**Product**
An upright glass-door display fridge for chilled drinks, for small shops, kiosks and bars.

**Why**
Customers buy what they can see and reach. Owners want a cooler that they can plug in themselves and forget.

**Use**
- Four shelves plus the floor. Every level takes a 0.5 l can, 168 mm tall; each shelf carries 25 kg and moves in steps of 30 mm or less.
- At least 200 litres gross.
- Drinks at 2 to 8 °C in a shop at 30 °C and 55% humidity, with the glass and the cabinet face dry outside.
- About 100 door openings a day for 8 years. The door opens at least 90°, shuts by itself from any angle, survives a 120 N pull on the handle at the end of its swing, and locks at night.
- A lit brand sign, at least 450 × 120 mm visible.
- Temperature and light are set from the front.

**Place**
- At most 600 wide, 700 deep over everything, 1,950 mm high.
- Stands with its back against a wall, with no water connection.
- One person can move it for cleaning; it then stays put.
- Empty mass at most 70 kg, so that two people can lift it over a step.

**Supply and rules**
- 230 V, 50 Hz, earthed CEE 7/7 plug; at most 250 W, so that several share a circuit.
- EN 60335-2-89. Refrigerant with a warming potential under 150; if flammable, under 150 g.

**Business**
- 4,000 a year.
- Works cost at most €350.
- We are a mid-sized maker of catering and refrigeration equipment. We cut, press, fold, weld and coat metal, form and foam plastics, bend and braze tube, and charge systems. Regular suppliers cover castings, mouldings, extrusions, machining, wire goods, rubber, glass and electrical parts.

# The design

**What a warm shop and a full load mean**

Air at 30 °C and 55% humidity has its dew point at 20 °C, so any outer surface below that sweats. With drinks at 5 °C the walls hold back 25 K. I size each shelf for 300 N and the door's end stop for 135 N at the handle, both above the brief. Four full shelves and a full floor make about 125 kg of stock.

**Machinery below, drinks above**

The compressor could sit on the roof, out of the dirt. Then defrost water would need a pump or a bucket, as there is no drain connection. In a bay under the cold room, water falls through a pipe into a tray on the compressor, whose heat dries it.

The condenser is steel wire on tube, on the outside of the back. A finned block with its own fan would be smaller, but adds a motor and a core that clogs. The base runs back past the condenser and keeps it 36 mm off the wall, so warm air can rise.

Four shelves at 216 to 229 mm pitch leave at least 195 mm between a shelf's front edge and the next shelf, enough for the 168 mm can. With the bay, the fan space and the sign, this gives a cabinet 1,740 mm high.

**Walls, glass and a dry face**

The side walls are 40 mm thick at the front and 47 mm at the back, filled with polyurethane foam. They, the back, floor and ceiling lose about 2.3 m² × 0.5 W/m²K = 1.1 W/K. The glass loses 0.58 m² × 2.8 W/m²K = 1.6 W/K. Together that is 68 W at 25 K. Another 20 mm of foam a side would save some 5 W and cost 40 mm of width, so I stop here.

A single pane would settle near 30 − 5.7 × 25 / 8 = 12 °C outside and run with water. Two 3 mm panes with a 14 mm cavity stay near 30 − 2.8 × 25 / 8 = 21 °C. That is only a degree above the dew point, and 20 °C with drinks at 2 °C, so it may yet need coated glass or a heater. Panes of 4 mm would add almost 3 kg.

The steel face ends under the magnetic gasket on all four sides, and plastic takes over from there. Steel running into the cold room would carry cold out to the face.

**A cold plate with a fan**

An aluminium plate, 424 × 1,164 mm, hangs 35 mm off the back wall with an 8 mm coil behind it. With still air, its two faces take about 1 m² × 5 W/m²K × 15 K = 75 W. The 68 W leak and the 9 W room lamp already exceed that. A 120 mm fan in a false ceiling draws air up and sends it down behind the plate. At an estimated 12 W/m²K the plate then takes about 180 W. Frost melts in timed pauses, which saves a heater.

R600a meets the warming limit, about 3 against 150. The copper capillary is soldered to the suction line for 1.4 m, so the returning vapour is warmed. Both aluminium-to-copper joints lie in the cold room, wrapped in butyl tape against melt water.

**A door that shuts itself**

Hinges that lift the door as it opens would need no spring. To give 1.1 Nm with a door of about 14 kg they must lift it 8 mm per radian, or 14 mm over the swing, and the gasket would drag down the face at each closing. Instead, a 2.5 mm square rod of spring stainless stands in the hinge stile, wound by 195° with the door shut. At 5.8 Nmm a degree it gives 1.1 Nm shut and 1.7 Nm wide open, against about 0.3 Nm of hinge friction.

The swing ends at 100°, where a 10 mm pin under the door meets a nose on the lower hinge. The handle is 503 mm from the axis and the pin 24 mm, so 135 N becomes 2.8 kN. The nose is 11.7 mm wide and 5 mm thick at its root, 6 mm from the contact: about 148 MPa in S355.

The same pull tries to tip the empty cabinet sideways. With the door wide open, its weight acts only some 0.13 m inside castors that are turned inward, and 677 N × 0.13 m = 88 Nm can't hold 120 N × 0.94 m = 113 Nm. So a folded steel foot is welded under the hinge side. It stands 35 mm out beside the cabinet and 4 mm off the floor, so the castors still roll. The cabinet leans 2.4° onto it; the weight then acts 0.195 m inside the foot, and 132 Nm holds. At the handle's top the pull makes 120 N × 1.06 m = 127 Nm, too close on a summed mass, so the foot must stand further out.

The frame is a 35 mm square aluminium profile with 2 mm walls, mitred and crimped on corner keys. One section holds the keys, glass and gasket. The lock's cam turns up out of the base panel and 14 mm into the door.

**Shelves that move**

Each shelf rests on four clips hooked into slotted uprights. The deck wires share 300 N among cross wires, and an inner one takes about 110 N over 406 mm. In 7 mm wire that is 110 × 406 / 8 / 33.7 = 166 MPa, against 355. A 5 mm wire would reach 455 MPa and yield.

**Making it at 4,000 a year**

- Shell: steel sheet, laser-cut, folded, spot-welded and powder-coated. It is 0.5 mm thick, as the foam stiffens it; the 2 mm base is doubled by a welded plate at each castor, where the trailing wheel bends it. This volume and the cost aim don't carry large press tools.
- Liner: polystyrene, vacuum-formed on a one-sided tool, with draft and round corners. The space for the fan rises above the door opening; a header in the same piece would lock it on the tool, so the header liner is a separate ABS sheet, bent hot.
- Foam: poured in one shot through a port in the back. The cabinet is the mould, held in a jig, and the foam bonds shell to liner.
- Frame, seals, gasket and label strips: extruded, so each needs one section and plain cuts; the frame also gets holes for hinges, lock and handle.
- Gutter, tray, canopy ends and terminal cover: injection-moulded, with draft and even walls.
- Shelves: wire, cut, bent and resistance-welded, then coated.

**What we buy**

Compressor, fan, thermostat, rocker switch, lamps and driver, lock, sealed glazing, castors and the moulded plug with its cord. Their data sheets set the cut-outs and hole patterns. The M3 screws and the hinge screws lock with dry nylon patches, so no liquid threadlocker reaches the ABS terminal cover.

**Order of assembly**

1. Weld and coat the shell. Fit header liner, then liner with suction line and capillary; add drain pipe, leads and back.
2. Foam and cure.
3. Fit castors, bay electrics and compressor with its tray.
4. Tilt the evaporator in through the door and crimp its joints before the fan cover hides them. Fit gutter, fan and cover, then the condenser; braze, evacuate and charge.
5. Fit rear guard, uprights, lamp, sensor and shelves, then the lower hinge, and the front panel over its screws.
6. Build the door round its glass and rod. Stand it on the lower hinge, set the upper hinge on the rod pointing outward, swing it round by 195° and screw it on.
7. Fit the canopy and run it.

**Check against the brief**

- Size: met. 565 mm wide over the side foot, about 575 with the left brake pedal turned outward; 613 deep from handle to base; 1,743 high; against 600, 700 and 1,950.
- Mass: not shown. The sum, about 69 kg against 70, must be confirmed by weighing; next to thin are the 1 mm front panel and rear guard. With 0.8 mm sheet in the shell, sign box and fan cover, 0.6 mm in the back and 3 mm in the base it would be 78 kg. At 0.5, 0.4 and 2 mm these are 6.2, 1.2 and 2.4 kg lighter; the castor plates and the side foot add 0.7 kg.
- Volume: met, about 230 litres against 200.
- Cans: met, 195 mm at the tightest level for 168.
- Shelf steps: met. 12.7 mm, and 25.4 mm beside the uprights' middle screws, against 30.
- Shelf load: the wire holds by the sum above; the whole shelf, with clips and screws, to be tested.
- Drink temperature and dry outside: to be tested, above all at the aluminium door frame, which has no thermal break. Its leak, the fan's 18 W and door openings must first be added and set against the compressor's duty.
- Door angle: met, 100° against 90°. Self-closing and 8 years of openings: to be tested, after a fatigue sum for the rod, which sees about 525 MPa wide open.
- Pull at the stop: to be tested. The nose should yield near 320 N at the handle; the stop pin and the aluminium key that holds it take the same force, and their stresses are still to be worked out. Tipping stays open until the side foot is moved out.
- Lock: met, 14 mm of engagement.
- Sign: met, about 500 × 138 mm visible against 450 × 120.
- Front controls: met, in the base panel.
- Wall and water: the gap and tray are there; drying rate to be tested.
- Moving: four castors rated 70 kg each carry about 49 kg each when full, or 65 kg by the usual rule of counting only three; rolling and brakes to be tested.
- Power and plug: met. 140 + 18 + 13 W, rated at 180 W against 250.
- Refrigerant: type met; charge to be worked out against 150 g, EN 60335-2-89 to be tested. The bay's relays and lamp switch may spark, so they must be sealed or proved safe in leaked gas.
- Cost: not costed; to be priced against €350. The folded shell, one-sided liner tool, fanless condenser and heaterless defrost serve it.

I accept two trade-offs. The gutter shows under the cold plate, where it can be lifted out for cleaning. The stuck-on spacers behind plate and uprights rely on their screws, not on the glue.

design.py (build123d, millimetres) builds the pieces and their assembly, and ends with product, the parts list, where each made piece names the folder of its shop programs. Its other words: bodies: what moves as one, the first standing still; joins: how the copies of a body hold; joints: a tree, each at 0 in the pose drawn; after: joints that move first; holds_by: the pair that keeps a setting, or hand, or load; stops: copies that meet at the end of a range; springs: their two ends; cables: drawn only; order: each copy with the way it comes from, and how far; show: about six seconds of the product at work; in_place: wound, tied or threaded where it sits; carries: the load of its use; yearly: how many are made in a year; spec: the ratings, loads, sizes and flows of such a product; turn: leaves its place by turning. Part 1 of 3:

FILE: design.py
"""Upright glass-door display fridge: 230 V, R600a, about 230 litres.

Cabinet sheets, pipes and covers are built about the point on the floor under the middle of the cabinet's face.
"""
from math import cos, radians, sin, tan

from build123d import *


# Overall
HALF, DEPTH, TOP, FRONT = 265, 455, 1740, -45
SKIN, PLATE, PANEL_T, BACK_T, BASE_T = 0.5, 2, 1, 0.4, 2  # sheet thicknesses
M3, M5, M3_FREE, M5_FREE, M6_FREE = 3, 5, 3.4, 5.5, 6.6  # tapped and clearance holes
PILOT, FREE = 2.7, 4  # for 3.5 tapping screws
INSIDE, REAR = HALF - SKIN, DEPTH - SKIN

# Cabinet
BASE_Z, FLOOR_Z, SILL_Z, HEADER_Z = 70, 294, 343, 1535
DECK_Z = BASE_Z + BASE_T
MOUTH_X, MOUTH_TOP, LINER_Y = 225, 1692, 400  # top and back of the liner
LINER_R, RIM, RIM_R, DRAFT = 15, 15, 9, 1
FALL = 1  # of the liner's floor, back to the drain
CEILING = FALL + 2 * DRAFT
LINER_T = 2.5  # the thinnest wall that forms at this size
FACE_X, FACE_Z0, FACE_Z1 = MOUTH_X + RIM_R, SILL_Z - RIM_R, HEADER_Z + 6  # the steel face ends under the gasket
FLANGE, REAR_FLANGE = 20, 24
HEADER_T, HEADER_D, HEADER_LAP, LIP_SLOPE, LIP_SCREW = 2, 50, 12, 20, 30
TAPE_T = 0.8  # foam tape between the steel header and its liner
HEADER_Y = SKIN + TAPE_T
TAIL_Y, TAIL_HALF = 525, 210  # the base's tail keeps the condenser off the wall
POST, HEEL, HINGE_PITCH = 36, 14, 30  # leg; screws from an angle's heel and from each other
POST_Z, POST_HALF, POST_X = (DECK_Z + FLOOR_Z) / 2, (FLOOR_Z - DECK_Z) / 2, INSIDE - HEEL
GUARD_SCREW_Z = POST_HALF - HEEL - HINGE_PITCH / 2
BACKING_LEGS, BACKING_X, BACKING_Z = (23, 50), 175, 1612  # the lower and the upper one's place
LEDGE_HALF, LEDGE_YS = 140, (-21, 19)
BACKER_L, BACKER_W, BACKER_T = 350, 25, 1.5
BACK_X, GROMMET = 253, 16
FILL_D, FILL_DEPTH, VENT_D = 25, 5, 2  # for the foam and the air that it drives out

# Base panel
PANEL_Z, PANEL_TOP = BASE_Z - PANEL_T, FLOOR_Z + PANEL_T
VENT, VENT_PITCH, VENT_GRID = 6.5, 12.5, (9, 10)
VENT_X, VENT_Z = 174, 184
FASCIA, FASCIA_Z, FASCIA_T = (154, 78), 201, 0.5
CONTROL_X, SWITCH_X, CONTROL_Z = -17, 42, 184
CONTROL_CUT, SWITCH_CUT = (71, 29), (22, 28.5)  # standard thermostat and rocker cut-outs
LOCK_Z, LOCK_D, LOCK_FLATS = 272, 19, 16  # standard 19 mm cam lock
CAM, CAM_BACK, CAM_T = 45, 20.2, 2
CAM_SLOT, CAM_SLOT_X, CASTOR_NOTCH = (54, 3), -16, 50
CAM_Y = FRONT + CAM_BACK + CAM_T / 2

# Canopy
CANOPY_Z, CANOPY_HALF = 1661, 77
FACE_R, FACE_Y, FACE_T, FACE_ARC = 210, -58, 1, 21.2  # the arc is half the face's angle
BOX_HALF, BOX_LIP = 262.5, 8  # light box
END_W, END_WALL, END_PLAY, END_SCREW = 15, 2, 0.6, (256, -22)
END_Z = CANOPY_Z - 0.5  # each end hangs on the top of the light box
CANOPY_LAMP_Z, CANOPY_LAMP_X = CANOPY_Z - 5, 190
FACE_CENTRE = FACE_Y + FACE_R

# Door: u runs in from its edge, v back from its face
DOOR_Z0, DOOR_Z1 = 303, 1572
FRAME_W, FRAME_D, WALL = 35, 35, 2
DOOR_H, DOOR_Z = DOOR_Z1 - DOOR_Z0, (DOOR_Z0 + DOOR_Z1) / 2
KEY_LEG, KEY_WALL, KEY_PLAY, GROOVE_U = 60, 18, 0.15, 25
CHAMBER_W, CHAMBER_D = KEY_WALL + 2 * KEY_PLAY, 24
GLASS_U, PANE, CAVITY = 27, 3, 14
PACKER, PACKER_IN = (50, 3, CAVITY + 2 * PANE), 90  # round the glass, and from its corners
SEAL_SQUEEZE, LIP_SQUEEZE = 0.8, 1.3  # of the lips of the glazing seal and of the gasket
HINGE_U, HINGE_V, UPPER_HINGE_X, UPPER_T = 16, 14, 180, 4
LOWER_T, SWING, STOP_R, STOP_D, STOP_L, STOP_OUT, NOSE_W = 5, 100, 24, 10, 24, 6, 10
PIN_D, PIN_L, SPIGOT_L, COLLAR_D, COLLAR_T = 12, 12, 4, 18, 1
BUSH_D, BUSH_FLANGE, BUSH_HOLE, RAIL_PLAY = 14, 1, 11, 0.5
HINGE_X, HINGE_Y = HALF - HINGE_U, FRONT + HINGE_V
LOWER_HINGE_Z, UPPER_HINGE_Z = DOOR_Z0 - BUSH_FLANGE - COLLAR_T, DOOR_Z1 + BUSH_FLANGE + COLLAR_T + 1
TORSION, TORSION_FREE, TORSION_GRIP = 2.5, 5, 8  # the closer's square rod, its clearance hole and its length in each socket
SQUARE, SQUARE_PILOT, PRELOAD = TORSION + 0.1, TORSION + 0.2, 195  # the rod's twist with the door shut, in degrees
HANDLE_D, HANDLE_L, HANDLE_CHAMFER = 18, 242, 1
HANDLE_PITCH, HANDLE_U, HANDLE_POST_D, HANDLE_POST_L = 205, 11, 10, 27.5
HANDLE_SEAT, HANDLE_SEAT_D, HANDLE_POST_BORE = 2.5, 10.2, 6
HANDLE_HOLE, HANDLE_THREAD = 10.5, 9

# Shelves
WALL_Y, UPRIGHT_Y = 186, 131  # middle of the side wall; uprights from there
LAMP_Y = 165  # lamp on the left wall
UPRIGHT_L, UPRIGHT_W, UPRIGHT_D, UPRIGHT_T, UPRIGHT_Z = 962, 18, 7, 1, 961
SLOT, SLOT_PITCH, SLOT_ROWS = (9, 4.5), 12.7, 37
SHELF_SLOTS = (-28, -10, 8, 25)  # counted from the middle
CLIP_T, CLIP_W, CLIP_REACH = 1.5, 14, 26
CLIP_TAB, CLIP_HOOK, CLIP_PLAY = 8.4, 6.5, 0.5
SHELF_HALF, SHELF_Y0, SHELF_Y1, SHELF_R = 206.5, 38, 345, 10.5  # centre line of the frame wire
SHELF_WIRE, DECK_WIRE, GUARD_WIRE = 7, 3, 3.5
DECK_PITCH, DECK_COUNT, DECK_Y0 = 20, 21, 29.5
GUARD_W, GUARD_H, GUARD_X = 160, 40, 114
GUARD_DROP = 8  # the stops' legs meet the rear clips when a shelf is pulled
ROD_Y = 33  # bar over the front of the deck
SHELF_W, LABEL_H, LABEL_T = 420, 21, 1.2
SCREW_ROWS = [UPRIGHT_Z + k * SLOT_ROWS * SLOT_PITCH for k in (-1, 0, 1)]
SHELF_ZS = [UPRIGHT_Z + k * SLOT_PITCH - SLOT[1] / 2 + CLIP_T for k in SHELF_SLOTS]

# Evaporator, fan cover, drain and sensor
COLD_Y, COLD_HALF, COLD_T, COLD_Z0, COLD_Z1 = 364, 212, 1, 382, 1546
COLD_FLANGE, TONGUE_W, TONGUE_Z, COLD_SCREW_Z = 30, 40, 1572, 587
RAIL_Z, RAIL_SCREW_Z, RAIL_TOP, COVER_HALF = 1512, 1530, 1550, 215
COVER_Z, FAN_Y, FAN_PITCH, FAN_T = 1590, 230, 105, 38  # 120 mm fan
COIL_D, COIL_WALL, COIL_R, COIL_PASSES = 8, 1, 30, 6
COIL_ZS, PORT_Z, CONNECTOR = (520, 1420), 1630, (12, 22)
ACCUMULATOR_D, ACCUMULATOR_Z, WRAP_GRIP = 24, 1550, 0.96
PORT_X, COIL_Y = COIL_R * (COIL_PASSES - 1), COLD_Y + COLD_T + COIL_D / 2
GUTTER_Y, GUTTER_W, GUTTER_ZS = 374, 36, (340, 350, 360)  # middle, ends and rim
SPOUT_D, SPOUT_Z, DRAIN_D, DRAIN_WALL, DRAIN_Z = 13, 330, 20, 1.5, 280
SENSOR_Y, SENSOR_Z, SENSOR_D, HOLDER_L = 328, 387, 6, 56
HOLDER_BORE, DUCT_D, DUCT_WALL, DUCT_L = 5.7, 20, 1, 54
HOLDER_FOOT, HOLDER_WALL, HOLDER_SLIT, HOLDER_MOUTH, SENSOR_OUT = 1.5, 1, 3, 5.4, 9  # the last is the probe's axis from the wall

# Compressor and water tray
POT, POT_Z1, POT_AT = (170, 140), 232, (25, 360)
FEET, MOUNT_H, FOOT_T = (170, 70), 13, 3  # standard 170 x 70 compressor feet
POT_Z0, SLEEVE_D, SLEEVE_L = DECK_Z + MOUNT_H + FOOT_T, 9, MOUNT_H + FOOT_T + 3
STUB_X, STUB_L, STUB_Z, SOCKET = 125, 30, 190, 8
SUCTION_AT, DISCHARGE_AT = (POT_AT[0] + STUB_X, POT_AT[1] - STUB_L, STUB_Z), (POT_AT[0] - STUB_X, POT_AT[1], STUB_Z + STUB_L)
TRAY, TUB_WALL, EAR, WEIR = (190, 140, 40), 2, 9, 6
TRAY_Z, STRAP_W = POT_Z1 + PLATE + TRAY[2], 24

# Condenser and pipes
TUBE_D, TUBE_WALL, TUBE_R = 4.76, 0.7, 25.4  # 3/16 inch tube at a pitch of 2 inches
TUBE_X, TUBE_Y, TUBE_TOP, TUBE_PASSES = 215, 485, 1600, 21
RISER_X, CROSS_Z, SPLICE_PASS = 230, 335, 9
ENTRY_Z, PIPE_SLOT = 270, 30  # where both tubes pass the rear guard
TUBE_LOW = TUBE_TOP - 2 * TUBE_R * (TUBE_PASSES - 1)
FIN_D, FIN_PITCH, FIN_COUNT, FIN_L = 2, 7.5, 48, TUBE_TOP - TUBE_LOW + 16
BRACKET_T, BRACKET_H, BRACKET_ZS = 2, 40, (TUBE_TOP - TUBE_R, TUBE_LOW + 3 * TUBE_R, CROSS_Z + 50)
DRIER_D, DRIER_Y, DRIER_Z0, DRIER_Z1 = 19, 400, 150, 240
CAPILLARY_D, CAPILLARY_WALL, CAPILLARY_R, CAPILLARY_IN = 2, 0.6, 12, 14
SUCTION_D, SUCTION_WALL, LINE_R = 6, 0.7, 15
LINE_X, LINE_Y, LINE_TOP, LINE_NOTCH = 185, 425, 1705, 24  # in the foam of the back wall
LOOP_Y, LOOP_Z, SPARE_Y = 230, 135, 150  # the suction line's loop in the bay, and the capillary's over the ceiling

# Wiring
CORD_AT, FUSE_AT, FUSE_D, PLUG_AT = (-180, 130), (-145, 130), 12, (-40, 620, 18.4)
BLOCK_AT, BLOCK_PITCH, COVER_BOX = (-130, 150), 44, (90, 70, 30)
DRIVER_AT, DRIVER_PITCH = (120, 130), 109
WASHER_T, TAG_T = 0.6, 0.8
SENSOR_HOLE, HARNESS, HARNESS_TOP = (192, 342), (-125, 428), 1640

# Castors: place and the way that each wheel trails
WHEEL_D, WHEEL_W, TRAIL, STEM_D, STEM_L = 50, 22, 22, 10, 20
CASTORS = [(-220, -12, -105), (220, -12, -100), (-220, 415, -80), (220, 415, -80)]
PAD_X, PAD_YS = 30, (-24, 11)  # plate that doubles the base, about each castor's stem
TIP_XS, TIP_YS, TIP_GAP, TIP_T = (220, 252, 304, 280), (100, 300), 4, 3  # side foot: its folds, between the turning castors, and its height off the floor

UP, DOWN, FORE, AFT, LEFT, RIGHT = (0, 0, 1), (0, 0, -1), (0, -1, 0), (0, 1, 0), (-1, 0, 0), (1, 0, 0)
ALONG_Y = Plane((0, 0, 0), LEFT, AFT)
ON, UNDER = (Align.CENTER, Align.CENTER, Align.MIN), (Align.CENTER, Align.CENTER, Align.MAX)
CUT, SIDES = Mode.SUBTRACT, (-1, 1)


def seat(point, way, x_dir=None):
    """A place whose z axis points the given way."""
    return Plane(origin=point, x_dir=x_dir, z_dir=way).location


def on_wall(side, z, along=0, out=0):
    """A place on the liner's left or right wall: x up, z into the room."""
    x = side * (MOUTH_X - (WALL_Y - SKIN) * tan(radians(DRAFT)))
    return seat((x, WALL_Y, z), (-side * cos(radians(DRAFT)), -sin(radians(DRAFT)), 0), UP) * Pos(0, side * along, out)


def on_lip(x, along, out=0):
    """A place in the middle of the header liner's sloping underside: z down into the room."""
    return Pos(x, HEADER_Y + HEADER_T / 2, HEADER_Z) * Rot(180 + LIP_SLOPE, 0, 0) * Pos(0, -along, out)


def on_floor(x, y):
    """A place on the liner's floor."""
    return Pos(x, y, SILL_Z - (y - SKIN) * tan(radians(FALL)))


def on_ceiling(x, y):
    """A place on the liner's ceiling: z down into the room."""
    return Pos(x, y, MOUTH_TOP - (y - SKIN) * tan(radians(CEILING))) * Rot(180 - CEILING, 0, 0)


def on_panel(x, z, out=0):
    """A place on the base panel's face: x up, z toward the user."""
    return seat((x, FRONT - out, z), FORE, UP)


# Fastener seats; each list places both the holes and the screws
LOWER_HINGE_SEATS = [*[seat((POST_X, -LOWER_T, FLOOR_Z - HEEL - k * HINGE_PITCH), FORE) for k in (0, 1)],
                     *[seat((BACKING_X + s * HINGE_PITCH / 2, -LOWER_T, FLOOR_Z - HEEL), FORE) for s in SIDES]]
UPPER_HINGE_SEATS = [seat((POST_X, -UPPER_T, BACKING_Z + s * HINGE_PITCH / 2), FORE) for s in SIDES]
CANOPY_SEATS = [seat((s * CANOPY_LAMP_X, -SKIN - 2, CANOPY_LAMP_Z), FORE) for s in SIDES]
LIGHT_BOX_SEATS = [seat((s * 150, -SKIN, CANOPY_Z + k * 50), FORE) for s in SIDES for k in SIDES]
PANEL_TOP_SEATS = [Pos(s * 110, -15, PANEL_TOP) for s in SIDES]
PANEL_FOOT_SEATS = [seat((s * 150, -28, PANEL_Z), DOWN) for s in SIDES]
GUARD_SEATS = [seat((s * POST_X, DEPTH + PANEL_T, POST_Z + k * GUARD_SCREW_Z), AFT) for s in SIDES for k in SIDES]
BASE_EARTHS, PANEL_EARTH = [seat((x, 230, BASE_Z), DOWN, AFT) for x in (-190, -160, -130)], seat((-80, -32, PANEL_TOP), UP, LEFT)
GUARD_EARTH, COVER_EARTH = seat((-215, DEPTH + PANEL_T, CORD_AT[1]), AFT, UP), seat((-100, FAN_Y, COVER_Z - SKIN), DOWN, AFT)
BACK_SEATS = [seat((x, DEPTH + BACK_T, z), AFT) for x, z in [(s * BACK_X, z) for s in SIDES for z in (315, 1115, 1720)] + [(0, FLOOR_Z + 11), (0, TOP - 11)]]
BRACKET_SEATS = [seat((s * BACK_X, DEPTH + BACK_T + BRACKET_T, z), AFT) for s in SIDES for z in BRACKET_ZS]
UPRIGHT_SEATS = [on_wall(s, z, k * UPRIGHT_Y, UPRIGHT_D) for s in SIDES for k in SIDES for z in SCREW_ROWS]
LAMP_SEATS = [on_wall(-1, z, -LAMP_Y, 2) for z in SCREW_ROWS[::2]]
RAIL_SEATS = [seat((k * LAMP_Y, COLD_Y - SKIN, RAIL_SCREW_Z), FORE) for k in (-1, 0, 1)]
COLD_SEATS = [*RAIL_SEATS, *[seat((0, COLD_Y, z), FORE) for z in (COLD_SCREW_Z, TONGUE_Z)]]
LIP_SEATS = [on_lip(s * LAMP_Y, LIP_SCREW, HEADER_T / 2 + SKIN) for s in SIDES]
FAN_SEATS = [seat((i * FAN_PITCH / 2, FAN_Y + k * FAN_PITCH / 2, COVER_Z - SKIN), DOWN) for i in SIDES for k in SIDES]
END_SEATS = [Pos(s * END_SCREW[0], END_SCREW[1], END_Z + CANOPY_HALF + END_PLAY + END_WALL) for s in SIDES]
FOOT_SEATS = [seat((POT_AT[0] + i * FEET[0] / 2, POT_AT[1] + k * FEET[1] / 2, BASE_Z), DOWN) for i in SIDES for k in SIDES]
TRAY_SEATS = [Pos(POT_AT[0] + s * (TRAY[0] / 2 + EAR), POT_AT[1], TRAY_Z) for s in SIDES]
BOX_SEATS = [Pos(BLOCK_AT[0] + s * (COVER_BOX[0] / 2 + EAR), BLOCK_AT[1], DECK_Z + TUB_WALL) for s in SIDES]
BLOCK_SEATS = [Pos(BLOCK_AT[0] + s * BLOCK_PITCH / 2, BLOCK_AT[1], DECK_Z + 3) for s in SIDES]
DRIVER_SEATS = [Pos(DRIVER_AT[0] + s * DRIVER_PITCH / 2, DRIVER_AT[1], DECK_Z + 3) for s in SIDES]
GROMMET_SEATS = [seat((*HARNESS, FLOOR_Z), DOWN), seat((HARNESS[0], 0, CANOPY_Z + 17), FORE)]
HARNESS_SEAT, FILL_SEAT = seat((HARNESS[0], LINER_Y, HARNESS_TOP), FORE), seat((0, DEPTH + BACK_T, (FLOOR_Z + TOP) / 2), AFT)
VENT_SEATS = [seat((s * (HALF - 2 * REAR_FLANGE), DEPTH + BACK_T, z), AFT) for s in SIDES for z in (FLOOR_Z + 2 * FLANGE, FILL_SEAT.position.Z, TOP - 2 * FLANGE)]
PORT_SEATS = [Pos(s * PORT_X, COIL_Y, PORT_Z) for s in SIDES]
DRAIN_SEAT, DUCT_SEAT = on_floor(0, GUTTER_Y), on_floor(*SENSOR_HOLE)
LEAD_SEATS = [HARNESS_SEAT, DUCT_SEAT * Rot(-FALL, 0, 0)]
BASE_TAPS = [seat((place.position.X, place.position.Y, BASE_Z), DOWN) for place in PANEL_FOOT_SEATS + BOX_SEATS + BLOCK_SEATS + DRIVER_SEATS]

# Holes about their own piece's origin
STILE_SEATS = [Pos(s * HANDLE_PITCH / 2, HANDLE_U, FRAME_D) for s in SIDES]
TOP_BUSH_SEAT, BOTTOM_BUSH_SEAT, STOP_SEAT = (seat((x, 0, HINGE_V), FORE) for x in (HINGE_X, -HINGE_X, STOP_R - HINGE_X))
KEY_BUSH_SEAT, KEY_STOP_SEAT = (seat((u, WALL + KEY_PLAY, 0), FORE) for u in (HINGE_U, HINGE_U + STOP_R))
CAP_SEATS = [seat((END_SCREW[0] - HALF, END_SCREW[1], s * (CANOPY_HALF + END_PLAY + END_WALL)), (0, 0, s)) for s in SIDES]

# The door's sides (bottom, top, handle side, hinge side) and corners: x along, y inward, z back
DOOR_SIDES = [seat((x, FRONT, z), AFT, way) for x, z, way in ((0, DOOR_Z0, LEFT), (0, DOOR_Z1, RIGHT), (-HALF, DOOR_Z, UP), (HALF, DOOR_Z, DOWN))]
DOOR_CORNERS = [seat((s * HALF, HINGE_Y, z), (0, s * k, 0), (-s, 0, 0)) for s in SIDES for z, k in ((DOOR_Z0, 1), (DOOR_Z1, -1))]


def slab(x0, x1, y0, y1, z0, z1, mode=Mode.ADD):
    with Locations(((x0 + x1) / 2, (y0 + y1) / 2, (z0 + z1) / 2)):
        Box(abs(x1 - x0), abs(y1 - y0), abs(z1 - z0), mode=mode)


def patch(x0, x1, y0, y1, mode=Mode.ADD):
    with Locations(((x0 + x1) / 2, (y0 + y1) / 2)):
        Rectangle(x1 - x0, y1 - y0, mode=mode)


def holes(d, seats, depth=10):
    """Round holes that run in from each seat."""
    with Locations(*[place * Pos(0, 0, 1) for place in seats]):
        Cylinder(d / 2, depth + 1, align=UNDER, mode=CUT)


def drilled(d, depth, places):
    """Blind holes that end in the drill's point."""
    with Locations(*places):
        Cylinder(d / 2, depth, align=UNDER, mode=CUT)
        with Locations((0, 0, -depth)):
            Cone(0, d / 2, 0.3 * d, align=UNDER, mode=CUT)


def route(corners, radius):
    """Straights and bends through the corners."""
    points = [Vector(corner) for corner in corners]
    at = points[0]
    with BuildLine() as path:
        for a, b, c in zip(points, points[1:], points[2:]):
            before, after = (b - a).normalized(), (c - b).normalized()
            back = radius * tan(radians(before.get_angle(after) / 2))
            if (b - before * back - at).length > 1e-6:
                Line(at, b - before * back)
            at = b + after * back
            TangentArc(b - before * back, at, tangent=before)
        Line(at, points[-1])
    return path.wire()


def folded(plane, corners, t, start, end, inside=1):
    """Sheet folded along a mid-line, from start to end along the plane's normal; the inside radius is in thicknesses."""
    with BuildPart() as sheet:
        with BuildSketch(plane.offset(start)):
            trace(route(corners, (inside + 0.5) * t).edges(), line_width=t)
        extrude(amount=end - start, dir=plane.z_dir)
    return sheet.part


def bent(corners, radius, d, wall=0):
    """Wire, or tube with that wall, bent through the corners."""
    with BuildPart() as stock:
        with BuildSketch(Plane(corners[0], z_dir=Vector(corners[1]) - Vector(corners[0]))):
            Circle(d / 2)
            if wall:
                Circle(d / 2 - wall, mode=CUT)
        sweep(path=route(corners, radius))
    return stock.part


def drafted(plane, outline, depth, angle):
    """The outline, drawn from the plane along its normal with draft."""
    with BuildPart() as body:
        extrude(outline, amount=depth, dir=UP, taper=angle)
    return plane.location * body.part


def rounded(length, width, radius):
    with BuildSketch() as outline:
        RectangleRounded(length, width, radius)
    return outline.sketch


def rod(d, length, bore=0):
    with BuildPart() as stock:
        Cylinder(d / 2, length, align=ON)
        if bore:
            Hole(bore / 2)
    return stock.part

# ---------------------------------------------------------------- Cabinet

def make_side(side):
    x, h = side * (HALF - SKIN / 2), SKIN / 2
    with BuildPart() as panel:
        add(folded(Plane.XY, [(side * FACE_X, h), (x, h), (x, DEPTH - h), (side * (HALF - REAR_FLANGE), DEPTH - h)], SKIN, DECK_Z, TOP))
        slab(side * INSIDE, side * HALF, 3, DEPTH - 3, PANEL_Z, DECK_Z)  # skirt over the base's edge
        holes(M5_FREE, LOWER_HINGE_SEATS + UPPER_HINGE_SEATS)
        holes(FREE, GUARD_SEATS)
        holes(PILOT, BACK_SEATS + BRACKET_SEATS)
    return panel.part


def make_left_side():
    return make_side(-1)


def make_right_side():
    return make_side(1)

def make_top():  # the roof, whose front flange is the header behind the canopy
    z, h, x = TOP - SKIN / 2, SKIN / 2, INSIDE - SKIN / 2
    with BuildPart() as top:
        add(folded(Plane.YZ, [(h, FACE_Z1), (h, z), (DEPTH - h, z), (DEPTH - h, TOP - FLANGE)], SKIN, 0.3 - FACE_X, FACE_X - 0.3))
        add(folded(ALONG_Y, [(-x, TOP - FLANGE), (-x, z), (x, z), (x, TOP - FLANGE)], SKIN, 3, DEPTH - 3))
        holes(PILOT, BACK_SEATS + CANOPY_SEATS + LIGHT_BOX_SEATS)
        holes(GROMMET, GROMMET_SEATS)
    return top.part


def make_floor():  # the plate under the foam, whose front flange is the sill behind the door
    z, h, x = FLOOR_Z + SKIN / 2, SKIN / 2, INSIDE - SKIN / 2
    with BuildPart() as floor:
        add(folded(Plane.YZ, [(h, FACE_Z0), (h, z), (DEPTH - h, z), (DEPTH - h, FLOOR_Z + FLANGE)], SKIN, 0.3 - FACE_X, FACE_X - 0.3))
        add(folded(ALONG_Y, [(-x, FLOOR_Z + FLANGE), (-x, z), (x, z), (x, FLOOR_Z + FLANGE)], SKIN, 3, DEPTH - 3))
        holes(PILOT, BACK_SEATS)
        holes(GROMMET, GROMMET_SEATS)
        holes(DRAIN_D + 2, [DRAIN_SEAT], 70)
        holes(DUCT_D + 2, [DUCT_SEAT], 70)
        slab(LINE_X - LINE_NOTCH / 2, LINE_X + LINE_NOTCH / 2, LINE_Y - LINE_NOTCH / 2, DEPTH, FLOOR_Z, FLOOR_Z + FLANGE, CUT)  # the pipes slide in from behind
    return floor.part


def make_base():  # machine base and castor support
    z, x, nose, tail = BASE_Z + BASE_T / 2, INSIDE - BASE_T / 2, FRONT + 2 + BASE_T / 2, TAIL_Y - BASE_T / 2
    with BuildPart() as base:
        add(folded(Plane.YZ, [(nose, BASE_Z + FLANGE), (nose, z), (tail, z), (tail, DECK_Z - FLANGE)], BASE_T, 8 - HALF, HALF - 8))
        add(folded(ALONG_Y, [(-x, BASE_Z + FLANGE), (-x, z), (x, z), (x, BASE_Z + FLANGE)], BASE_T, POST + 4, DEPTH - POST - 4))
        for s in SIDES:
            slab(s * TAIL_HALF, s * HALF, DEPTH + 3, TAIL_Y, 0, DECK_Z, CUT)
        holes(STEM_D + 0.5, [Pos(x, y, DECK_Z) for x, y, _ in CASTORS])
        holes(M6_FREE, FOOT_SEATS)
        holes(M5_FREE, BASE_EARTHS)
        holes(M3, BASE_TAPS)
        holes(16, [Pos(POT_AT[0], POT_AT[1] + TRAY[1] / 2, DECK_Z)])  # under the tray's overflow
    return base.part


def make_castor_plate():  # doubles the base under a castor's nut
    with BuildPart() as plate:
        slab(-PAD_X, PAD_X, *PAD_YS, 0, PLATE)
        holes(STEM_D + 0.5, [Pos(0, 0, PLATE)])
    return plate.part


def make_side_foot():  # catches the empty cabinet when the open door is pulled
    top, sole = BASE_Z - TIP_T / 2, TIP_GAP + TIP_T / 2
    return folded(Plane.XZ, list(zip(TIP_XS, (top, top, sole, sole))), TIP_T, -TIP_YS[1], -TIP_YS[0])


def hinge_angle(legs, half, middles):
    """An angle with its heel on the z axis, and holes for a pair of hinge screws about each middle."""
    h = PLATE / 2
    with BuildPart() as angle:
        add(folded(Plane.XY, [(-legs[0], h), (-h, h), (-h, legs[1])], PLATE, -half, half))
        holes(M5_FREE, [seat((-HEEL, 0, z + s * HINGE_PITCH / 2), FORE) for z in middles for s in SIDES])
    return angle.part


def make_post():  # corner post of the machine bay, which takes the lower hinge or the rear guard
    with BuildPart() as post:
        add(hinge_angle((POST, POST), POST_HALF, (-GUARD_SCREW_Z, GUARD_SCREW_Z)))
        holes(PILOT, [seat((-HEEL, 0, s * GUARD_SCREW_Z), FORE) for s in SIDES])
    return post.part


def make_hinge_backing():  # one under the floor and one in the right side's corner
    return hinge_angle(BACKING_LEGS, HINGE_PITCH, [0])


def make_panel_ledge():  # carries the top of the front panel
    with BuildPart() as ledge:
        slab(-LEDGE_HALF, LEDGE_HALF, *LEDGE_YS, FLOOR_Z - PLATE, FLOOR_Z)
        holes(PILOT, PANEL_TOP_SEATS)
    return ledge.part


def make_back():
    with BuildPart() as back:
        slab(3 - HALF, HALF - 3, DEPTH, DEPTH + BACK_T, FLOOR_Z, TOP - 2)
        holes(FREE, BACK_SEATS + BRACKET_SEATS)
        holes(FILL_D, [FILL_SEAT])
        holes(VENT_D, VENT_SEATS)
    return back.part


def room(grow, rim=RIM):
    """The cold room with a rim round its mouth, grown by a wall thickness."""
    width, height = 2 * MOUTH_X, MOUTH_TOP - SILL_Z
    mouth = Plane((0, SKIN + grow, (SILL_Z + MOUTH_TOP) / 2), LEFT, AFT)
    with BuildPart() as box:
        with BuildSketch(mouth):
            Rectangle(width + 2 * grow, height + 2 * grow)
        extrude(amount=LINER_Y - SKIN)
        draft(box.faces().filter_by(Axis.X), mouth, DRAFT)
        draft(box.faces().sort_by(Axis.Z)[0], mouth, -FALL)
        draft(box.faces().sort_by(Axis.Z)[-1], mouth, CEILING)
        fillet(box.edges().filter_by(lambda edge: edge.center().Y > LINER_R), LINER_R + grow)
        with BuildSketch(mouth):
            Rectangle(width + 2 * rim, height + 2 * rim)
        extrude(amount=-10)
        fillet(box.faces().filter_by(Axis.Y).sort_by(Axis.Y)[1].inner_wires()[0].edges(), RIM_R - grow)
    return box.part


FLOW_SEATS = [on_ceiling(k * PORT_X, HEADER_D / 2 + 2) for k in (-1, 0, 1)]  # let the foam through into the header
LINER_HOLES = [(FREE, UPRIGHT_SEATS + LAMP_SEATS, 10), (FREE, COLD_SEATS, 40), (GROMMET, LEAD_SEATS, 10), (FILL_D, FLOW_SEATS, 15),
               (DRAIN_D, [DRAIN_SEAT], 12), *[(d + 1, [on_ceiling(s * PORT_X, COIL_Y)], 10) for s, d in zip(SIDES, (CAPILLARY_D, SUCTION_D))]]


def make_liner():  # its screw and pipe holes are taped over before foaming
    with BuildPart() as liner:
        add(room(LINER_T))
        add(room(0, 2 * RIM), mode=CUT)
        for d, seats, depth in LINER_HOLES:
            holes(d, seats, depth)
    return liner.part


def make_backing_strip():  # buried in the foam behind the liner, for the screws of the uprights, lamp, evaporator and fan cover
    with BuildPart() as strip:
        Box(BACKER_W, BACKER_L, BACKER_T, align=UNDER)
        holes(PILOT, [Pos(0, y) for y in (-LAMP_Y, -UPRIGHT_Y, 0, UPRIGHT_Y, LAMP_Y)])
    return strip.part


def make_insulation(drill=True):  # polyurethane, foamed between shell and liner
    with BuildPart() as foam:
        slab(-INSIDE, INSIDE, SKIN, REAR, FLOOR_Z + SKIN, TOP - SKIN)
        slab(REAR_FLANGE - HALF, HALF - REAR_FLANGE, REAR, DEPTH, FLOOR_Z + FLANGE, TOP - FLANGE)
        add(room(LINER_T), mode=CUT)
        if drill:
            holes(DRAIN_D, [DRAIN_SEAT], 70)
            holes(DUCT_D, [DUCT_SEAT], 70)
            drilled(FILL_D, FILL_DEPTH, [FILL_SEAT])  # the port is cleared for its plug
    return foam.part


HEADER_HALF, HEADER_TOP = MOUTH_X - 1.5, on_ceiling(0, HEADER_D).position.Z - 0.5
HEADER_BACK = on_lip(0, (HEADER_D - HEADER_Y - HEADER_T) / cos(radians(LIP_SLOPE))).position
HEADER_LINE = [(HEADER_Y + HEADER_T / 2, FACE_Z1 + HEADER_LAP), (HEADER_Y + HEADER_T / 2, HEADER_Z), (HEADER_BACK.Y, HEADER_BACK.Z), (HEADER_BACK.Y, HEADER_TOP)]


def make_header_liner():  # closes the room over the door and keeps the steel out of it; sealed to the liner with silicone
    with BuildPart() as header:
        add(folded(Plane.YZ, HEADER_LINE, HEADER_T, -HEADER_HALF, HEADER_HALF, 1.5))
        fillet(header.edges().filter_by(Axis.Y).group_by(Axis.Z)[-1], LINER_R)
        holes(FREE, LIP_SEATS)
        holes(8, GROMMET_SEATS[1:], 2 * HEADER_D)
    return header.part


def make_header_tape():  # gives in shear as the header liner shrinks and grows on the steel
    with BuildPart() as tape:
        slab(-HEADER_HALF, HEADER_HALF, SKIN, HEADER_Y, FACE_Z1, FACE_Z1 + HEADER_LAP)
    return tape.part


def make_header_insulation():  # foamed in the same shot as the walls, but a piece of its own
    lap, inner = FACE_Z1 + HEADER_LAP, HEADER_Y + HEADER_T
    rise = HEADER_T / 2 * tan(radians(45 + LIP_SLOPE / 2)), HEADER_T / 2 * tan(radians(45 - LIP_SLOPE / 2))
    with BuildPart() as foam:
        with BuildSketch(Plane.YZ) as section:
            Polygon((SKIN, TOP), (SKIN, lap), (inner, lap), (inner, HEADER_Z + rise[0]), (HEADER_D - HEADER_T, HEADER_BACK.Z + rise[1]), (HEADER_D - HEADER_T, TOP), align=None)
            fillet(section.vertices().filter_by(lambda corner: corner.Y < lap - 0.1 or corner.X > HEADER_D / 2), 1.5 * HEADER_T)
        extrude(amount=HALF, both=True)
        add(room(0), mode=Mode.INTERSECT)
    return foam.part


def control_cutouts(mode, grow=0):
    for x, (width, height) in ((CONTROL_X, CONTROL_CUT), (SWITCH_X, SWITCH_CUT)):
        with Locations((x, CONTROL_Z)):
            Rectangle(width + grow, height + grow, mode=mode)


def make_front_panel():
    h, x, y = PANEL_T / 2, HALF - PANEL_T / 2, FRONT + PANEL_T / 2
    with BuildPart() as panel:
        add(folded(Plane.YZ, [(-10, PANEL_TOP - h), (y, PANEL_TOP - h), (y, PANEL_Z + h), (-22, PANEL_Z + h)], PANEL_T, 2.5 - HALF, HALF - 2.5))
        add(folded(Plane.XY, [(-x, -0.3), (-x, y), (x, y), (x, -0.3)], PANEL_T, PANEL_Z + 2.5, PANEL_TOP - 2.5))
        for x, y, _ in CASTORS[:2]:  # room for the castor heads
            slab(x - CASTOR_NOTCH / 2, x + CASTOR_NOTCH / 2, y - 21, y, PANEL_Z, BASE_Z, CUT)
        with BuildSketch(Plane(on_panel(0, LOCK_Z))):
            Circle(LOCK_D / 2 + 0.1)
            Rectangle(2 * LOCK_D, LOCK_FLATS + 0.2, mode=Mode.INTERSECT)
        extrude(amount=-PANEL_T, mode=CUT)
        with BuildSketch(Plane((CAM_SLOT_X, CAM_Y, PANEL_TOP))):
            SlotOverall(*CAM_SLOT)
        extrude(amount=-PANEL_T, mode=CUT)
        holes(M5_FREE, [PANEL_EARTH])
        holes(FREE, PANEL_TOP_SEATS + PANEL_FOOT_SEATS)
        with BuildSketch(Plane.XZ.offset(-FRONT)):
            control_cutouts(Mode.ADD)
        extrude(amount=PANEL_T, dir=AFT, mode=CUT)
        with Locations(*[seat((s * VENT_X, FRONT, VENT_Z), FORE, RIGHT) for s in SIDES]):
            with GridLocations(VENT_PITCH, VENT_PITCH, *VENT_GRID):
                Box(VENT, VENT, 3 * PANEL_T, mode=CUT)
    return panel.part


HOOD_HALF, HOOD_Y, HOOD_Z = 70, 40, CONTROL_Z + 30


def make_control_hood():  # sheds spills to both sides of the thermostat and the switch
    h, face = SKIN / 2, FRONT + PANEL_T
    with BuildPart() as hood:
        add(folded(Plane.YZ, [(face + h, HOOD_Z + FLANGE), (face + h, HOOD_Z - h), (HOOD_Y - h, HOOD_Z - h), (HOOD_Y - h, HOOD_Z + 8)], SKIN, 3 - HOOD_HALF, HOOD_HALF - 3))
        add(folded(ALONG_Y, [(-HOOD_HALF, CONTROL_Z), (-HOOD_HALF, HOOD_Z - h), (HOOD_HALF, HOOD_Z - h), (HOOD_HALF, CONTROL_Z)], SKIN, face + 3, HOOD_Y - 3))
    return hood.part


def make_fascia():
    with BuildPart() as fascia:
        with BuildSketch():
            with Locations((0, FASCIA_Z)):
                RectangleRounded(*FASCIA, 9)
            control_cutouts(CUT, 1.2)
        extrude(amount=FASCIA_T)
    return fascia.part


def make_rear_guard():
    with BuildPart() as guard:
        with BuildSketch(Plane.XZ.offset(-DEPTH)):
            patch(3 - HALF, HALF - 3, DECK_Z + 2, FLOOR_Z - 1)
            for x in (TUBE_X, DISCHARGE_AT[0]):  # open notches, so that it comes straight off past the tubes
                patch(x - PIPE_SLOT / 2, x + PIPE_SLOT / 2, ENTRY_Z - PIPE_SLOT / 2, FLOOR_Z, CUT)
            for x, z, count in [(x, z, count) for x, count in ((POT_AT[0], 19), (-175, 9)) for z in (125, 175, 225) if x > 0 or z > CORD_AT[1]]:
                with Locations((x, z)):
                    with GridLocations(12, 1, count, 1):
                        SlotOverall(40, 5, rotation=90, mode=CUT)
            with Locations(CORD_AT):
                Circle(8.25, mode=CUT)
            with Locations(FUSE_AT):
                Circle(FUSE_D / 2 + 0.25, mode=CUT)
        extrude(amount=PANEL_T, dir=AFT)
        holes(FREE, GUARD_SEATS)
        holes(M5_FREE, [GUARD_EARTH])
    return guard.part


# ---------------------------------------------------------------- Canopy

def face_y(z, inset=0):
    """Where the bowed outline, or one inside it, lies at z from the canopy's middle."""
    return FACE_CENTRE - ((FACE_R - inset) ** 2 - z ** 2) ** 0.5


def make_light_box():
    h = SKIN / 2
    edge, tip = CANOPY_HALF - h, CANOPY_HALF - BOX_LIP
    half = [(face_y(tip, h), tip), (face_y(edge, h), edge), (-h, edge)]
    with BuildPart() as box:
        add(folded(Plane.YZ, [(y, CANOPY_Z + z) for y, z in half] + [(y, CANOPY_Z - z) for y, z in half[::-1]], SKIN, -BOX_HALF, BOX_HALF))
        slab(UPPER_HINGE_X - 4, HALF, -10, 0, UPPER_HINGE_Z, UPPER_LEG_Z + 4, CUT)  # notch for the hinge
        holes(FREE, CANOPY_SEATS + LIGHT_BOX_SEATS)
        holes(PILOT, END_SEATS)
        holes(GROMMET + 7, GROMMET_SEATS)
    return box.part


def bow(inset, thickness, half_angle):
    """A strip of the canopy's bow, in y and z about the canopy's middle."""
    with BuildLine() as line:
        CenterArc((FACE_CENTRE, 0), FACE_R - inset - thickness / 2, 180 - half_angle, 2 * half_angle)
    trace(line.edges(), line_width=thickness)


FACE_INSET = SKIN + 0.1


def make_canopy_face():
    with BuildPart() as face:
        with BuildSketch(Plane.YZ):
            bow(FACE_INSET, FACE_T, FACE_ARC)
        extrude(amount=BOX_HALF, both=True)
    return face.part


def end_shape(grow, back, depth):
    """The canopy's outline, grown by a wall and drawn outward from the end's open side."""
    with BuildSketch() as outline:
        with Locations((FACE_CENTRE, 0)):
            Circle(FACE_R + grow)
        patch(-FACE_R, back, -CANOPY_HALF - grow, CANOPY_HALF + grow, Mode.INTERSECT)
        fillet(outline.vertices().group_by(Axis.X)[0], 1 + grow)
    return drafted(Plane.YZ.offset(-END_W), outline.sketch, depth, 0.6)


def canopy_end_body():
    with BuildPart() as body:
        add(end_shape(END_PLAY + END_WALL, 0, END_W))
        fillet(body.faces().sort_by(Axis.X)[-1].edges().filter_by(lambda edge: edge.center().Y < -1), 2)
    return body.part


def make_canopy_end(drill=True):
    with BuildPart() as end:
        add(canopy_end_body())
        hollow = end_shape(END_PLAY, 5, END_W - END_WALL)
        add(hollow.fillet(0.6, hollow.faces().sort_by(Axis.X)[-1].edges()), mode=CUT)
        with BuildSketch(Plane.YZ.offset(-END_WALL)):  # rib behind the face
            bow(FACE_INSET + FACE_T + 0.5, 1.2, 17)
        extrude(amount=3, dir=LEFT)
        fillet(end.faces().filter_by(Plane.YZ).sort_by(Axis.X)[-2].inner_wires()[0].edges(), 0.4)
        if drill:
            holes(FREE, CAP_SEATS, 4)
    return end.part

# ---------------------------------------------------------------- Door

def frame_section():
    web, back = WALL + CHAMBER_W, WALL + CHAMBER_D
    with BuildSketch() as section:
        patch(0, FRAME_W, 0, FRAME_D)
        fillet(section.vertices().sort_by_distance((0, 0))[0], 3)
        patch(WALL, web, WALL, back, CUT)  # chamber for the corner keys
        patch(web + WALL, FRAME_W, WALL, back, CUT)  # glazing channel
        patch(WALL, GROOVE_U - 6, back + WALL, FRAME_D - WALL, CUT)
        patch(GROOVE_U - 4, GROOVE_U + 4, back + WALL, FRAME_D - 1.5, CUT)  # gasket groove
        patch(GROOVE_U - 2.3, GROOVE_U + 2.3, back + WALL, FRAME_D, CUT)
        patch(GROOVE_U + 6, FRAME_W, back + WALL, FRAME_D, CUT)
    return section.sketch


def seal_section():  # a channel with two lips a side, which the glass folds back
    half, tip = CHAMBER_D / 2, CAVITY / 2 + PANE - SEAL_SQUEEZE
    leg = half - 0.8
    lips = [point for u in (FRAME_W, FRAME_W - 3.5) for point in ((u, leg), (u - 2.5, tip), (u - 3.3, tip + 0.3), (u - 1.3, leg))]
    side = [(2 * WALL + CHAMBER_W, half), (FRAME_W, half), *lips, (GLASS_U - PACKER[1], leg)]
    with BuildSketch() as section:
        with Locations((0, HINGE_V)):
            Polygon(*[(u, -v) for u, v in side], *side[::-1], align=None)
    return section.sketch


def magnet_section():
    with BuildSketch() as section:
        patch(GROOVE_U - 4.5, GROOVE_U + 4.5, -FRONT - 3.1, -FRONT - 0.6)
    return section.sketch

def gasket_section():  # dart, foot, bellows, magnet pocket and a lip that the cabinet's face bends back
    face = -FRONT - FRAME_D
    half = [(0.8, -5.5), (3.2, -2.2), (3.2, -1.5), (2.2, -1.5), (0.8, -3), (0.8, 0), (8, 0), (8, 1), (6.2, 1), (6.2, 1.6), (7.5, 3.3), (5.5, 5.5), (5.5, face)]
    hollow = [(4.8, 1.2), (6.2, 3.2), (4.3, 5.3)]
    with BuildSketch() as section:
        with Locations((GROOVE_U, FRAME_D)):
            Polygon(*half, *[(-u, v) for u, v in half[::-1]], align=None)
            Polygon((-5.4, face - 2.4), (-5.4, face - 1.5), (-8.2, face + LIP_SQUEEZE), (-9.1, face + LIP_SQUEEZE), align=None)
            Polygon(*hollow, *[(-u, v) for u, v in hollow[::-1]], align=None, mode=CUT)
        add(magnet_section(), mode=CUT)
    return section.sketch


def mitred(section, length):
    """One side of a door ring: the section along x, mitred through the door's corners."""
    with BuildPart() as bar:
        with BuildSketch(Plane.YZ):
            add(section)
        extrude(amount=length / 2, both=True)
        with BuildSketch():
            Polygon((-length / 2, 0), (length / 2, 0), (0, length / 2), align=None)
        extrude(amount=-2 * FRONT, both=True, mode=Mode.INTERSECT)
    return bar.part


KEEPER, KEEPER_X = (50, 4), 13  # slot for the lock's cam


def make_bottom_rail():
    with BuildPart() as rail:
        add(mitred(frame_section(), 2 * HALF))
        holes(BUSH_D + RAIL_PLAY, [BOTTOM_BUSH_SEAT], 2 * WALL)
        holes(STOP_D + RAIL_PLAY, [STOP_SEAT], 2 * WALL)
        with BuildSketch(Plane((KEEPER_X, 0, CAM_Y - FRONT), RIGHT, AFT)):
            SlotOverall(*KEEPER)
        extrude(amount=WALL, mode=CUT)
    return rail.part


def make_top_rail():
    with BuildPart() as rail:
        add(mitred(frame_section(), 2 * HALF))
        holes(BUSH_D + RAIL_PLAY, [TOP_BUSH_SEAT], 2 * WALL)
    return rail.part


def make_hinge_stile():
    return mitred(frame_section(), DOOR_H)


def make_handle_stile():
    with BuildPart() as stile:
        add(make_hinge_stile())
        holes(M5_FREE, STILE_SEATS, FRAME_D)
        holes(HANDLE_SEAT_D, STILE_SEATS, FRAME_D / 2)  # for the inner posts
    return stile.part


KEY_HEEL, KEY_HALF = WALL + KEY_PLAY, CHAMBER_D / 2 - KEY_PLAY


def make_corner_key():  # crimped into each mitre; on the hinge side it carries the bush and the stop
    with BuildPart() as key:
        with BuildSketch():
            patch(KEY_HEEL, KEY_HEEL + KEY_LEG, KEY_HEEL, KEY_HEEL + KEY_WALL)
            patch(KEY_HEEL, KEY_HEEL + KEY_WALL, KEY_HEEL, KEY_HEEL + KEY_LEG)
        extrude(amount=KEY_HALF, both=True)
        drilled(BUSH_D, BUSH_HOLE, [KEY_BUSH_SEAT])
        holes(STOP_D, [KEY_STOP_SEAT], CHAMBER_W)
    return key.part


def make_closer_key():  # at the top hinge, where the torsion rod passes through
    with BuildPart() as key:
        add(make_corner_key())
        holes(TORSION_FREE, [KEY_BUSH_SEAT], KEY_LEG)
    return key.part


def square_socket(length):
    """A broached hole for the torsion rod, up from the origin."""
    Cylinder(SQUARE_PILOT / 2, length, align=ON, mode=CUT)
    Box(SQUARE, SQUARE, length, align=ON, mode=CUT)


ANCHOR_X = HINGE_U - KEY_HEEL - KEY_WALL / 2
ANCHOR_Z = DOOR_Z0 + KEY_HEEL + KEY_LEG
TORSION_L = round(UPPER_HINGE_Z - COLLAR_T - PIN_L + TORSION_GRIP - ANCHOR_Z)


def make_closer_anchor():  # lies on the lower key, and can't turn in the stile's chamber
    with BuildPart() as anchor:
        with Locations((ANCHOR_X, 0)):
            Box(KEY_WALL, 2 * KEY_HALF, TORSION_GRIP, align=ON)
        square_socket(TORSION_GRIP)
    return anchor.part


def make_torsion_rod():
    with BuildPart() as bar:
        Box(TORSION, TORSION, TORSION_L, align=ON)
    return bar.part


def make_short_glazing_seal():
    return mitred(seal_section(), 2 * HALF)


def make_long_glazing_seal():
    return mitred(seal_section(), DOOR_H)


def make_short_gasket():
    return mitred(gasket_section(), 2 * HALF)


def make_long_gasket():
    return mitred(gasket_section(), DOOR_H)


def make_handle():
    places = [seat((0, HANDLE_D / 2 - HANDLE_SEAT, s * HANDLE_PITCH / 2), AFT) for s in SIDES]
    with BuildPart() as bar:
        Cylinder(HANDLE_D / 2, HANDLE_L)
        chamfer(bar.edges().filter_by(GeomType.CIRCLE), HANDLE_CHAMFER)
        with Locations(*places):
            Cylinder(HANDLE_SEAT_D / 2, HANDLE_SEAT, align=ON, mode=CUT)
            Cylinder(M5 / 2, HANDLE_THREAD, align=UNDER, mode=CUT)
        drilled(4.2, HANDLE_HOLE, places)
    return bar.part


def make_handle_post():  # two more lie inside the stile, so that each screw clamps the front wall alone
    return rod(HANDLE_POST_D, HANDLE_POST_L, HANDLE_POST_BORE)


def hinge_bracket(t, inside, z, leg_z, plan, seats):
    """An angle whose arm, with its middle at z, is cut to the plan and carries the pin."""
    with BuildPart() as bracket:
        add(folded(Plane.YZ, [(FRONT - 15, z), (-t / 2, z), (-t / 2, leg_z)], t, 0, HALF + NOSE_W, inside))
        extrude(plan, amount=TOP, dir=UP, mode=Mode.INTERSECT)
        holes(M5_FREE, seats)
        holes(PIN_D, [Pos(HINGE_X, HINGE_Y, z + t)])
    return bracket.part


def make_lower_hinge():  # its nose meets the stop pin when the door is wide open
    x0, x1, boss = BACKING_X - 25, HALF - 2, STOP_R - STOP_D / 2 - 2
    root, tip = [tuple((Pos(HINGE_X, HINGE_Y) * Rot(0, 0, 180 + SWING) * Pos(STOP_R + r, STOP_D / 2)).position)[:2] for r in (-STOP_D / 2 - 1, 4)]
    nose = tip[0] + NOSE_W
    with BuildSketch() as plan:
        Polygon((x0, 0), (x0, HINGE_Y + 8), (HINGE_X - boss, HINGE_Y + 8), (HINGE_X - boss, HINGE_Y - 6), (HINGE_X - 6, HINGE_Y - boss), root, tip,
                (nose, tip[1]), (nose, HINGE_Y), (x1, HINGE_Y + 12), (x1, 0), align=None)
        corners = plan.vertices().filter_by(lambda corner: corner.Y < -1).sort_by_distance(root)
        fillet(corners[0], STOP_D / 2)
        fillet(corners[1:], 2)
    return hinge_bracket(LOWER_T, 1.5, LOWER_HINGE_Z - LOWER_T / 2, FLOOR_Z - HEEL - HINGE_PITCH - 10, plan.sketch, LOWER_HINGE_SEATS)


UPPER_LEG_Z = BACKING_Z + HINGE_PITCH / 2 + 10


def make_upper_hinge():
    x0, x1, front = UPPER_HINGE_X, POST_X + 9, HINGE_Y - 11
    with BuildSketch() as plan:
        Polygon((x0, 0), (x0, front + 14), (x0 + 14, front), (x1, front), (x1, 0), align=None)
        fillet(plan.vertices().filter_by(lambda corner: corner.Y < -1), 5)
    with BuildPart() as hinge:
        add(hinge_bracket(UPPER_T, 1, UPPER_HINGE_Z + UPPER_T / 2, UPPER_LEG_Z, plan.sketch, UPPER_HINGE_SEATS))
        slab(HALF - END_W - 2, HALF, -13, 0, UPPER_HINGE_Z, UPPER_HINGE_Z + 13, CUT)  # clears the canopy's end
    return hinge.part


PIN_PLAY, PIN_LEAD = 0.1, 0.8


def make_hinge_pin():  # stands on its collar, and is plug-welded from the bracket's far side
    with BuildPart() as pin:
        with Locations((0, 0, -SPIGOT_L)):
            Cylinder((PIN_D - PIN_PLAY) / 2, SPIGOT_L + COLLAR_T + PIN_L, align=ON)
        chamfer(pin.edges().filter_by(GeomType.CIRCLE), PIN_LEAD)
        Cylinder(COLLAR_D / 2, COLLAR_T, align=ON)
    return pin.part


PIN_RELIEF = SPIGOT_L + COLLAR_T + PIN_L - TORSION_GRIP - 1


def make_closer_pin():  # the upper pin, which holds the head of the torsion rod twisted; welded in a jig that sets its square
    with BuildPart() as pin:
        add(make_hinge_pin())
        drilled(TORSION_FREE, PIN_RELIEF, [seat((0, 0, -SPIGOT_L), DOWN)])
        square_socket(COLLAR_T + PIN_L)
    return pin.part


# ---------------------------------------------------------------- Shelves

SLOT_XS = [k * SLOT_PITCH for k in range(1 - SLOT_ROWS, SLOT_ROWS) if k]


def make_upright():
    y, z = (UPRIGHT_W - UPRIGHT_T) / 2, UPRIGHT_D - UPRIGHT_T / 2
    with BuildPart() as upright:
        add(folded(Plane.YZ, [(-y, 0), (-y, z), (y, z), (y, 0)], UPRIGHT_T, -UPRIGHT_L / 2, UPRIGHT_L / 2))
        holes(FREE, [Pos(row - UPRIGHT_Z, 0, UPRIGHT_D) for row in SCREW_ROWS])
        with Locations(*[(x, 0, UPRIGHT_D) for x in SLOT_XS]):
            Box(SLOT[1], SLOT[0], 3 * UPRIGHT_T, mode=CUT)
    return upright.part


def make_shelf_clip():
    """The hook goes up behind one slot and the tab lies in the second below; x is up from the seat, z out from the upright."""
    h, drop = CLIP_T / 2, 2 * SLOT_PITCH - CLIP_PLAY
    line = [(CLIP_HOOK - CLIP_T, -UPRIGHT_T - h), (-h, -UPRIGHT_T - h), (-h, CLIP_REACH + 3), (-drop - h, 2.5), (-drop - h, -3.5)]
    with BuildPart() as clip:
        add(folded(Plane.XZ, line, CLIP_T, -CLIP_W / 2, CLIP_W / 2))
        for s in SIDES:  # shoulders
            slab(-5, CLIP_HOOK, s * CLIP_TAB / 2, s * CLIP_W, -5, CLIP_PLAY, CUT)
            slab(-drop - 5, -drop + 5, s * CLIP_TAB / 2, s * CLIP_W, -5, 0, CUT)
    return clip.part


FRAME_PATH = [(x, y, SHELF_WIRE / 2) for x, y in ((0, SHELF_Y1), (-SHELF_HALF, SHELF_Y1), (-SHELF_HALF, SHELF_Y0), (SHELF_HALF, SHELF_Y0), (SHELF_HALF, SHELF_Y1), (0, SHELF_Y1))]
GUARD_PATH = [(-GUARD_W / 2, 0, -GUARD_DROP), (-GUARD_W / 2, 0, GUARD_H), (GUARD_W / 2, 0, GUARD_H), (GUARD_W / 2, 0, -GUARD_DROP)]
GUARD_R, BAR_L, DECK_L = 1.5 * GUARD_WIRE, 2 * SHELF_HALF - SHELF_WIRE, SHELF_Y1 + SHELF_WIRE / 2 - DECK_Y0


def make_shelf_frame():
    return bent(FRAME_PATH, SHELF_R, SHELF_WIRE)


def make_shelf_bar():  # two under the deck and one in the label strip
    return rod(SHELF_WIRE, BAR_L)


def make_shelf_wire():
    return rod(DECK_WIRE, DECK_L)


def make_shelf_stop():
    return bent(GUARD_PATH, GUARD_R, GUARD_WIRE)


def label_section():
    """A face with a barbed leg that snaps down over the front bar."""
    front, back, deck = ROD_Y - SHELF_WIRE / 2, ROD_Y + SHELF_WIRE / 2, SHELF_WIRE + DECK_WIRE
    with BuildSketch() as section:
        patch(front - LABEL_T, back + LABEL_T, 0, LABEL_H)
        fillet(section.vertices().group_by(Axis.Y)[-1], 1.5)
        Polygon((front, 0), (back + LABEL_T, 0), (back + LABEL_T, deck), (back, deck), (back - 0.7, deck + 1.3), (back, deck + 2.7),
                (back, LABEL_H - LABEL_T), (front, LABEL_H - LABEL_T), align=None, mode=CUT)
    return section.sketch


def make_label_strip():
    with BuildPart() as strip:
        with BuildSketch(Plane.YZ):
            add(label_section())
        extrude(amount=SHELF_W / 2, both=True)
    return strip.part
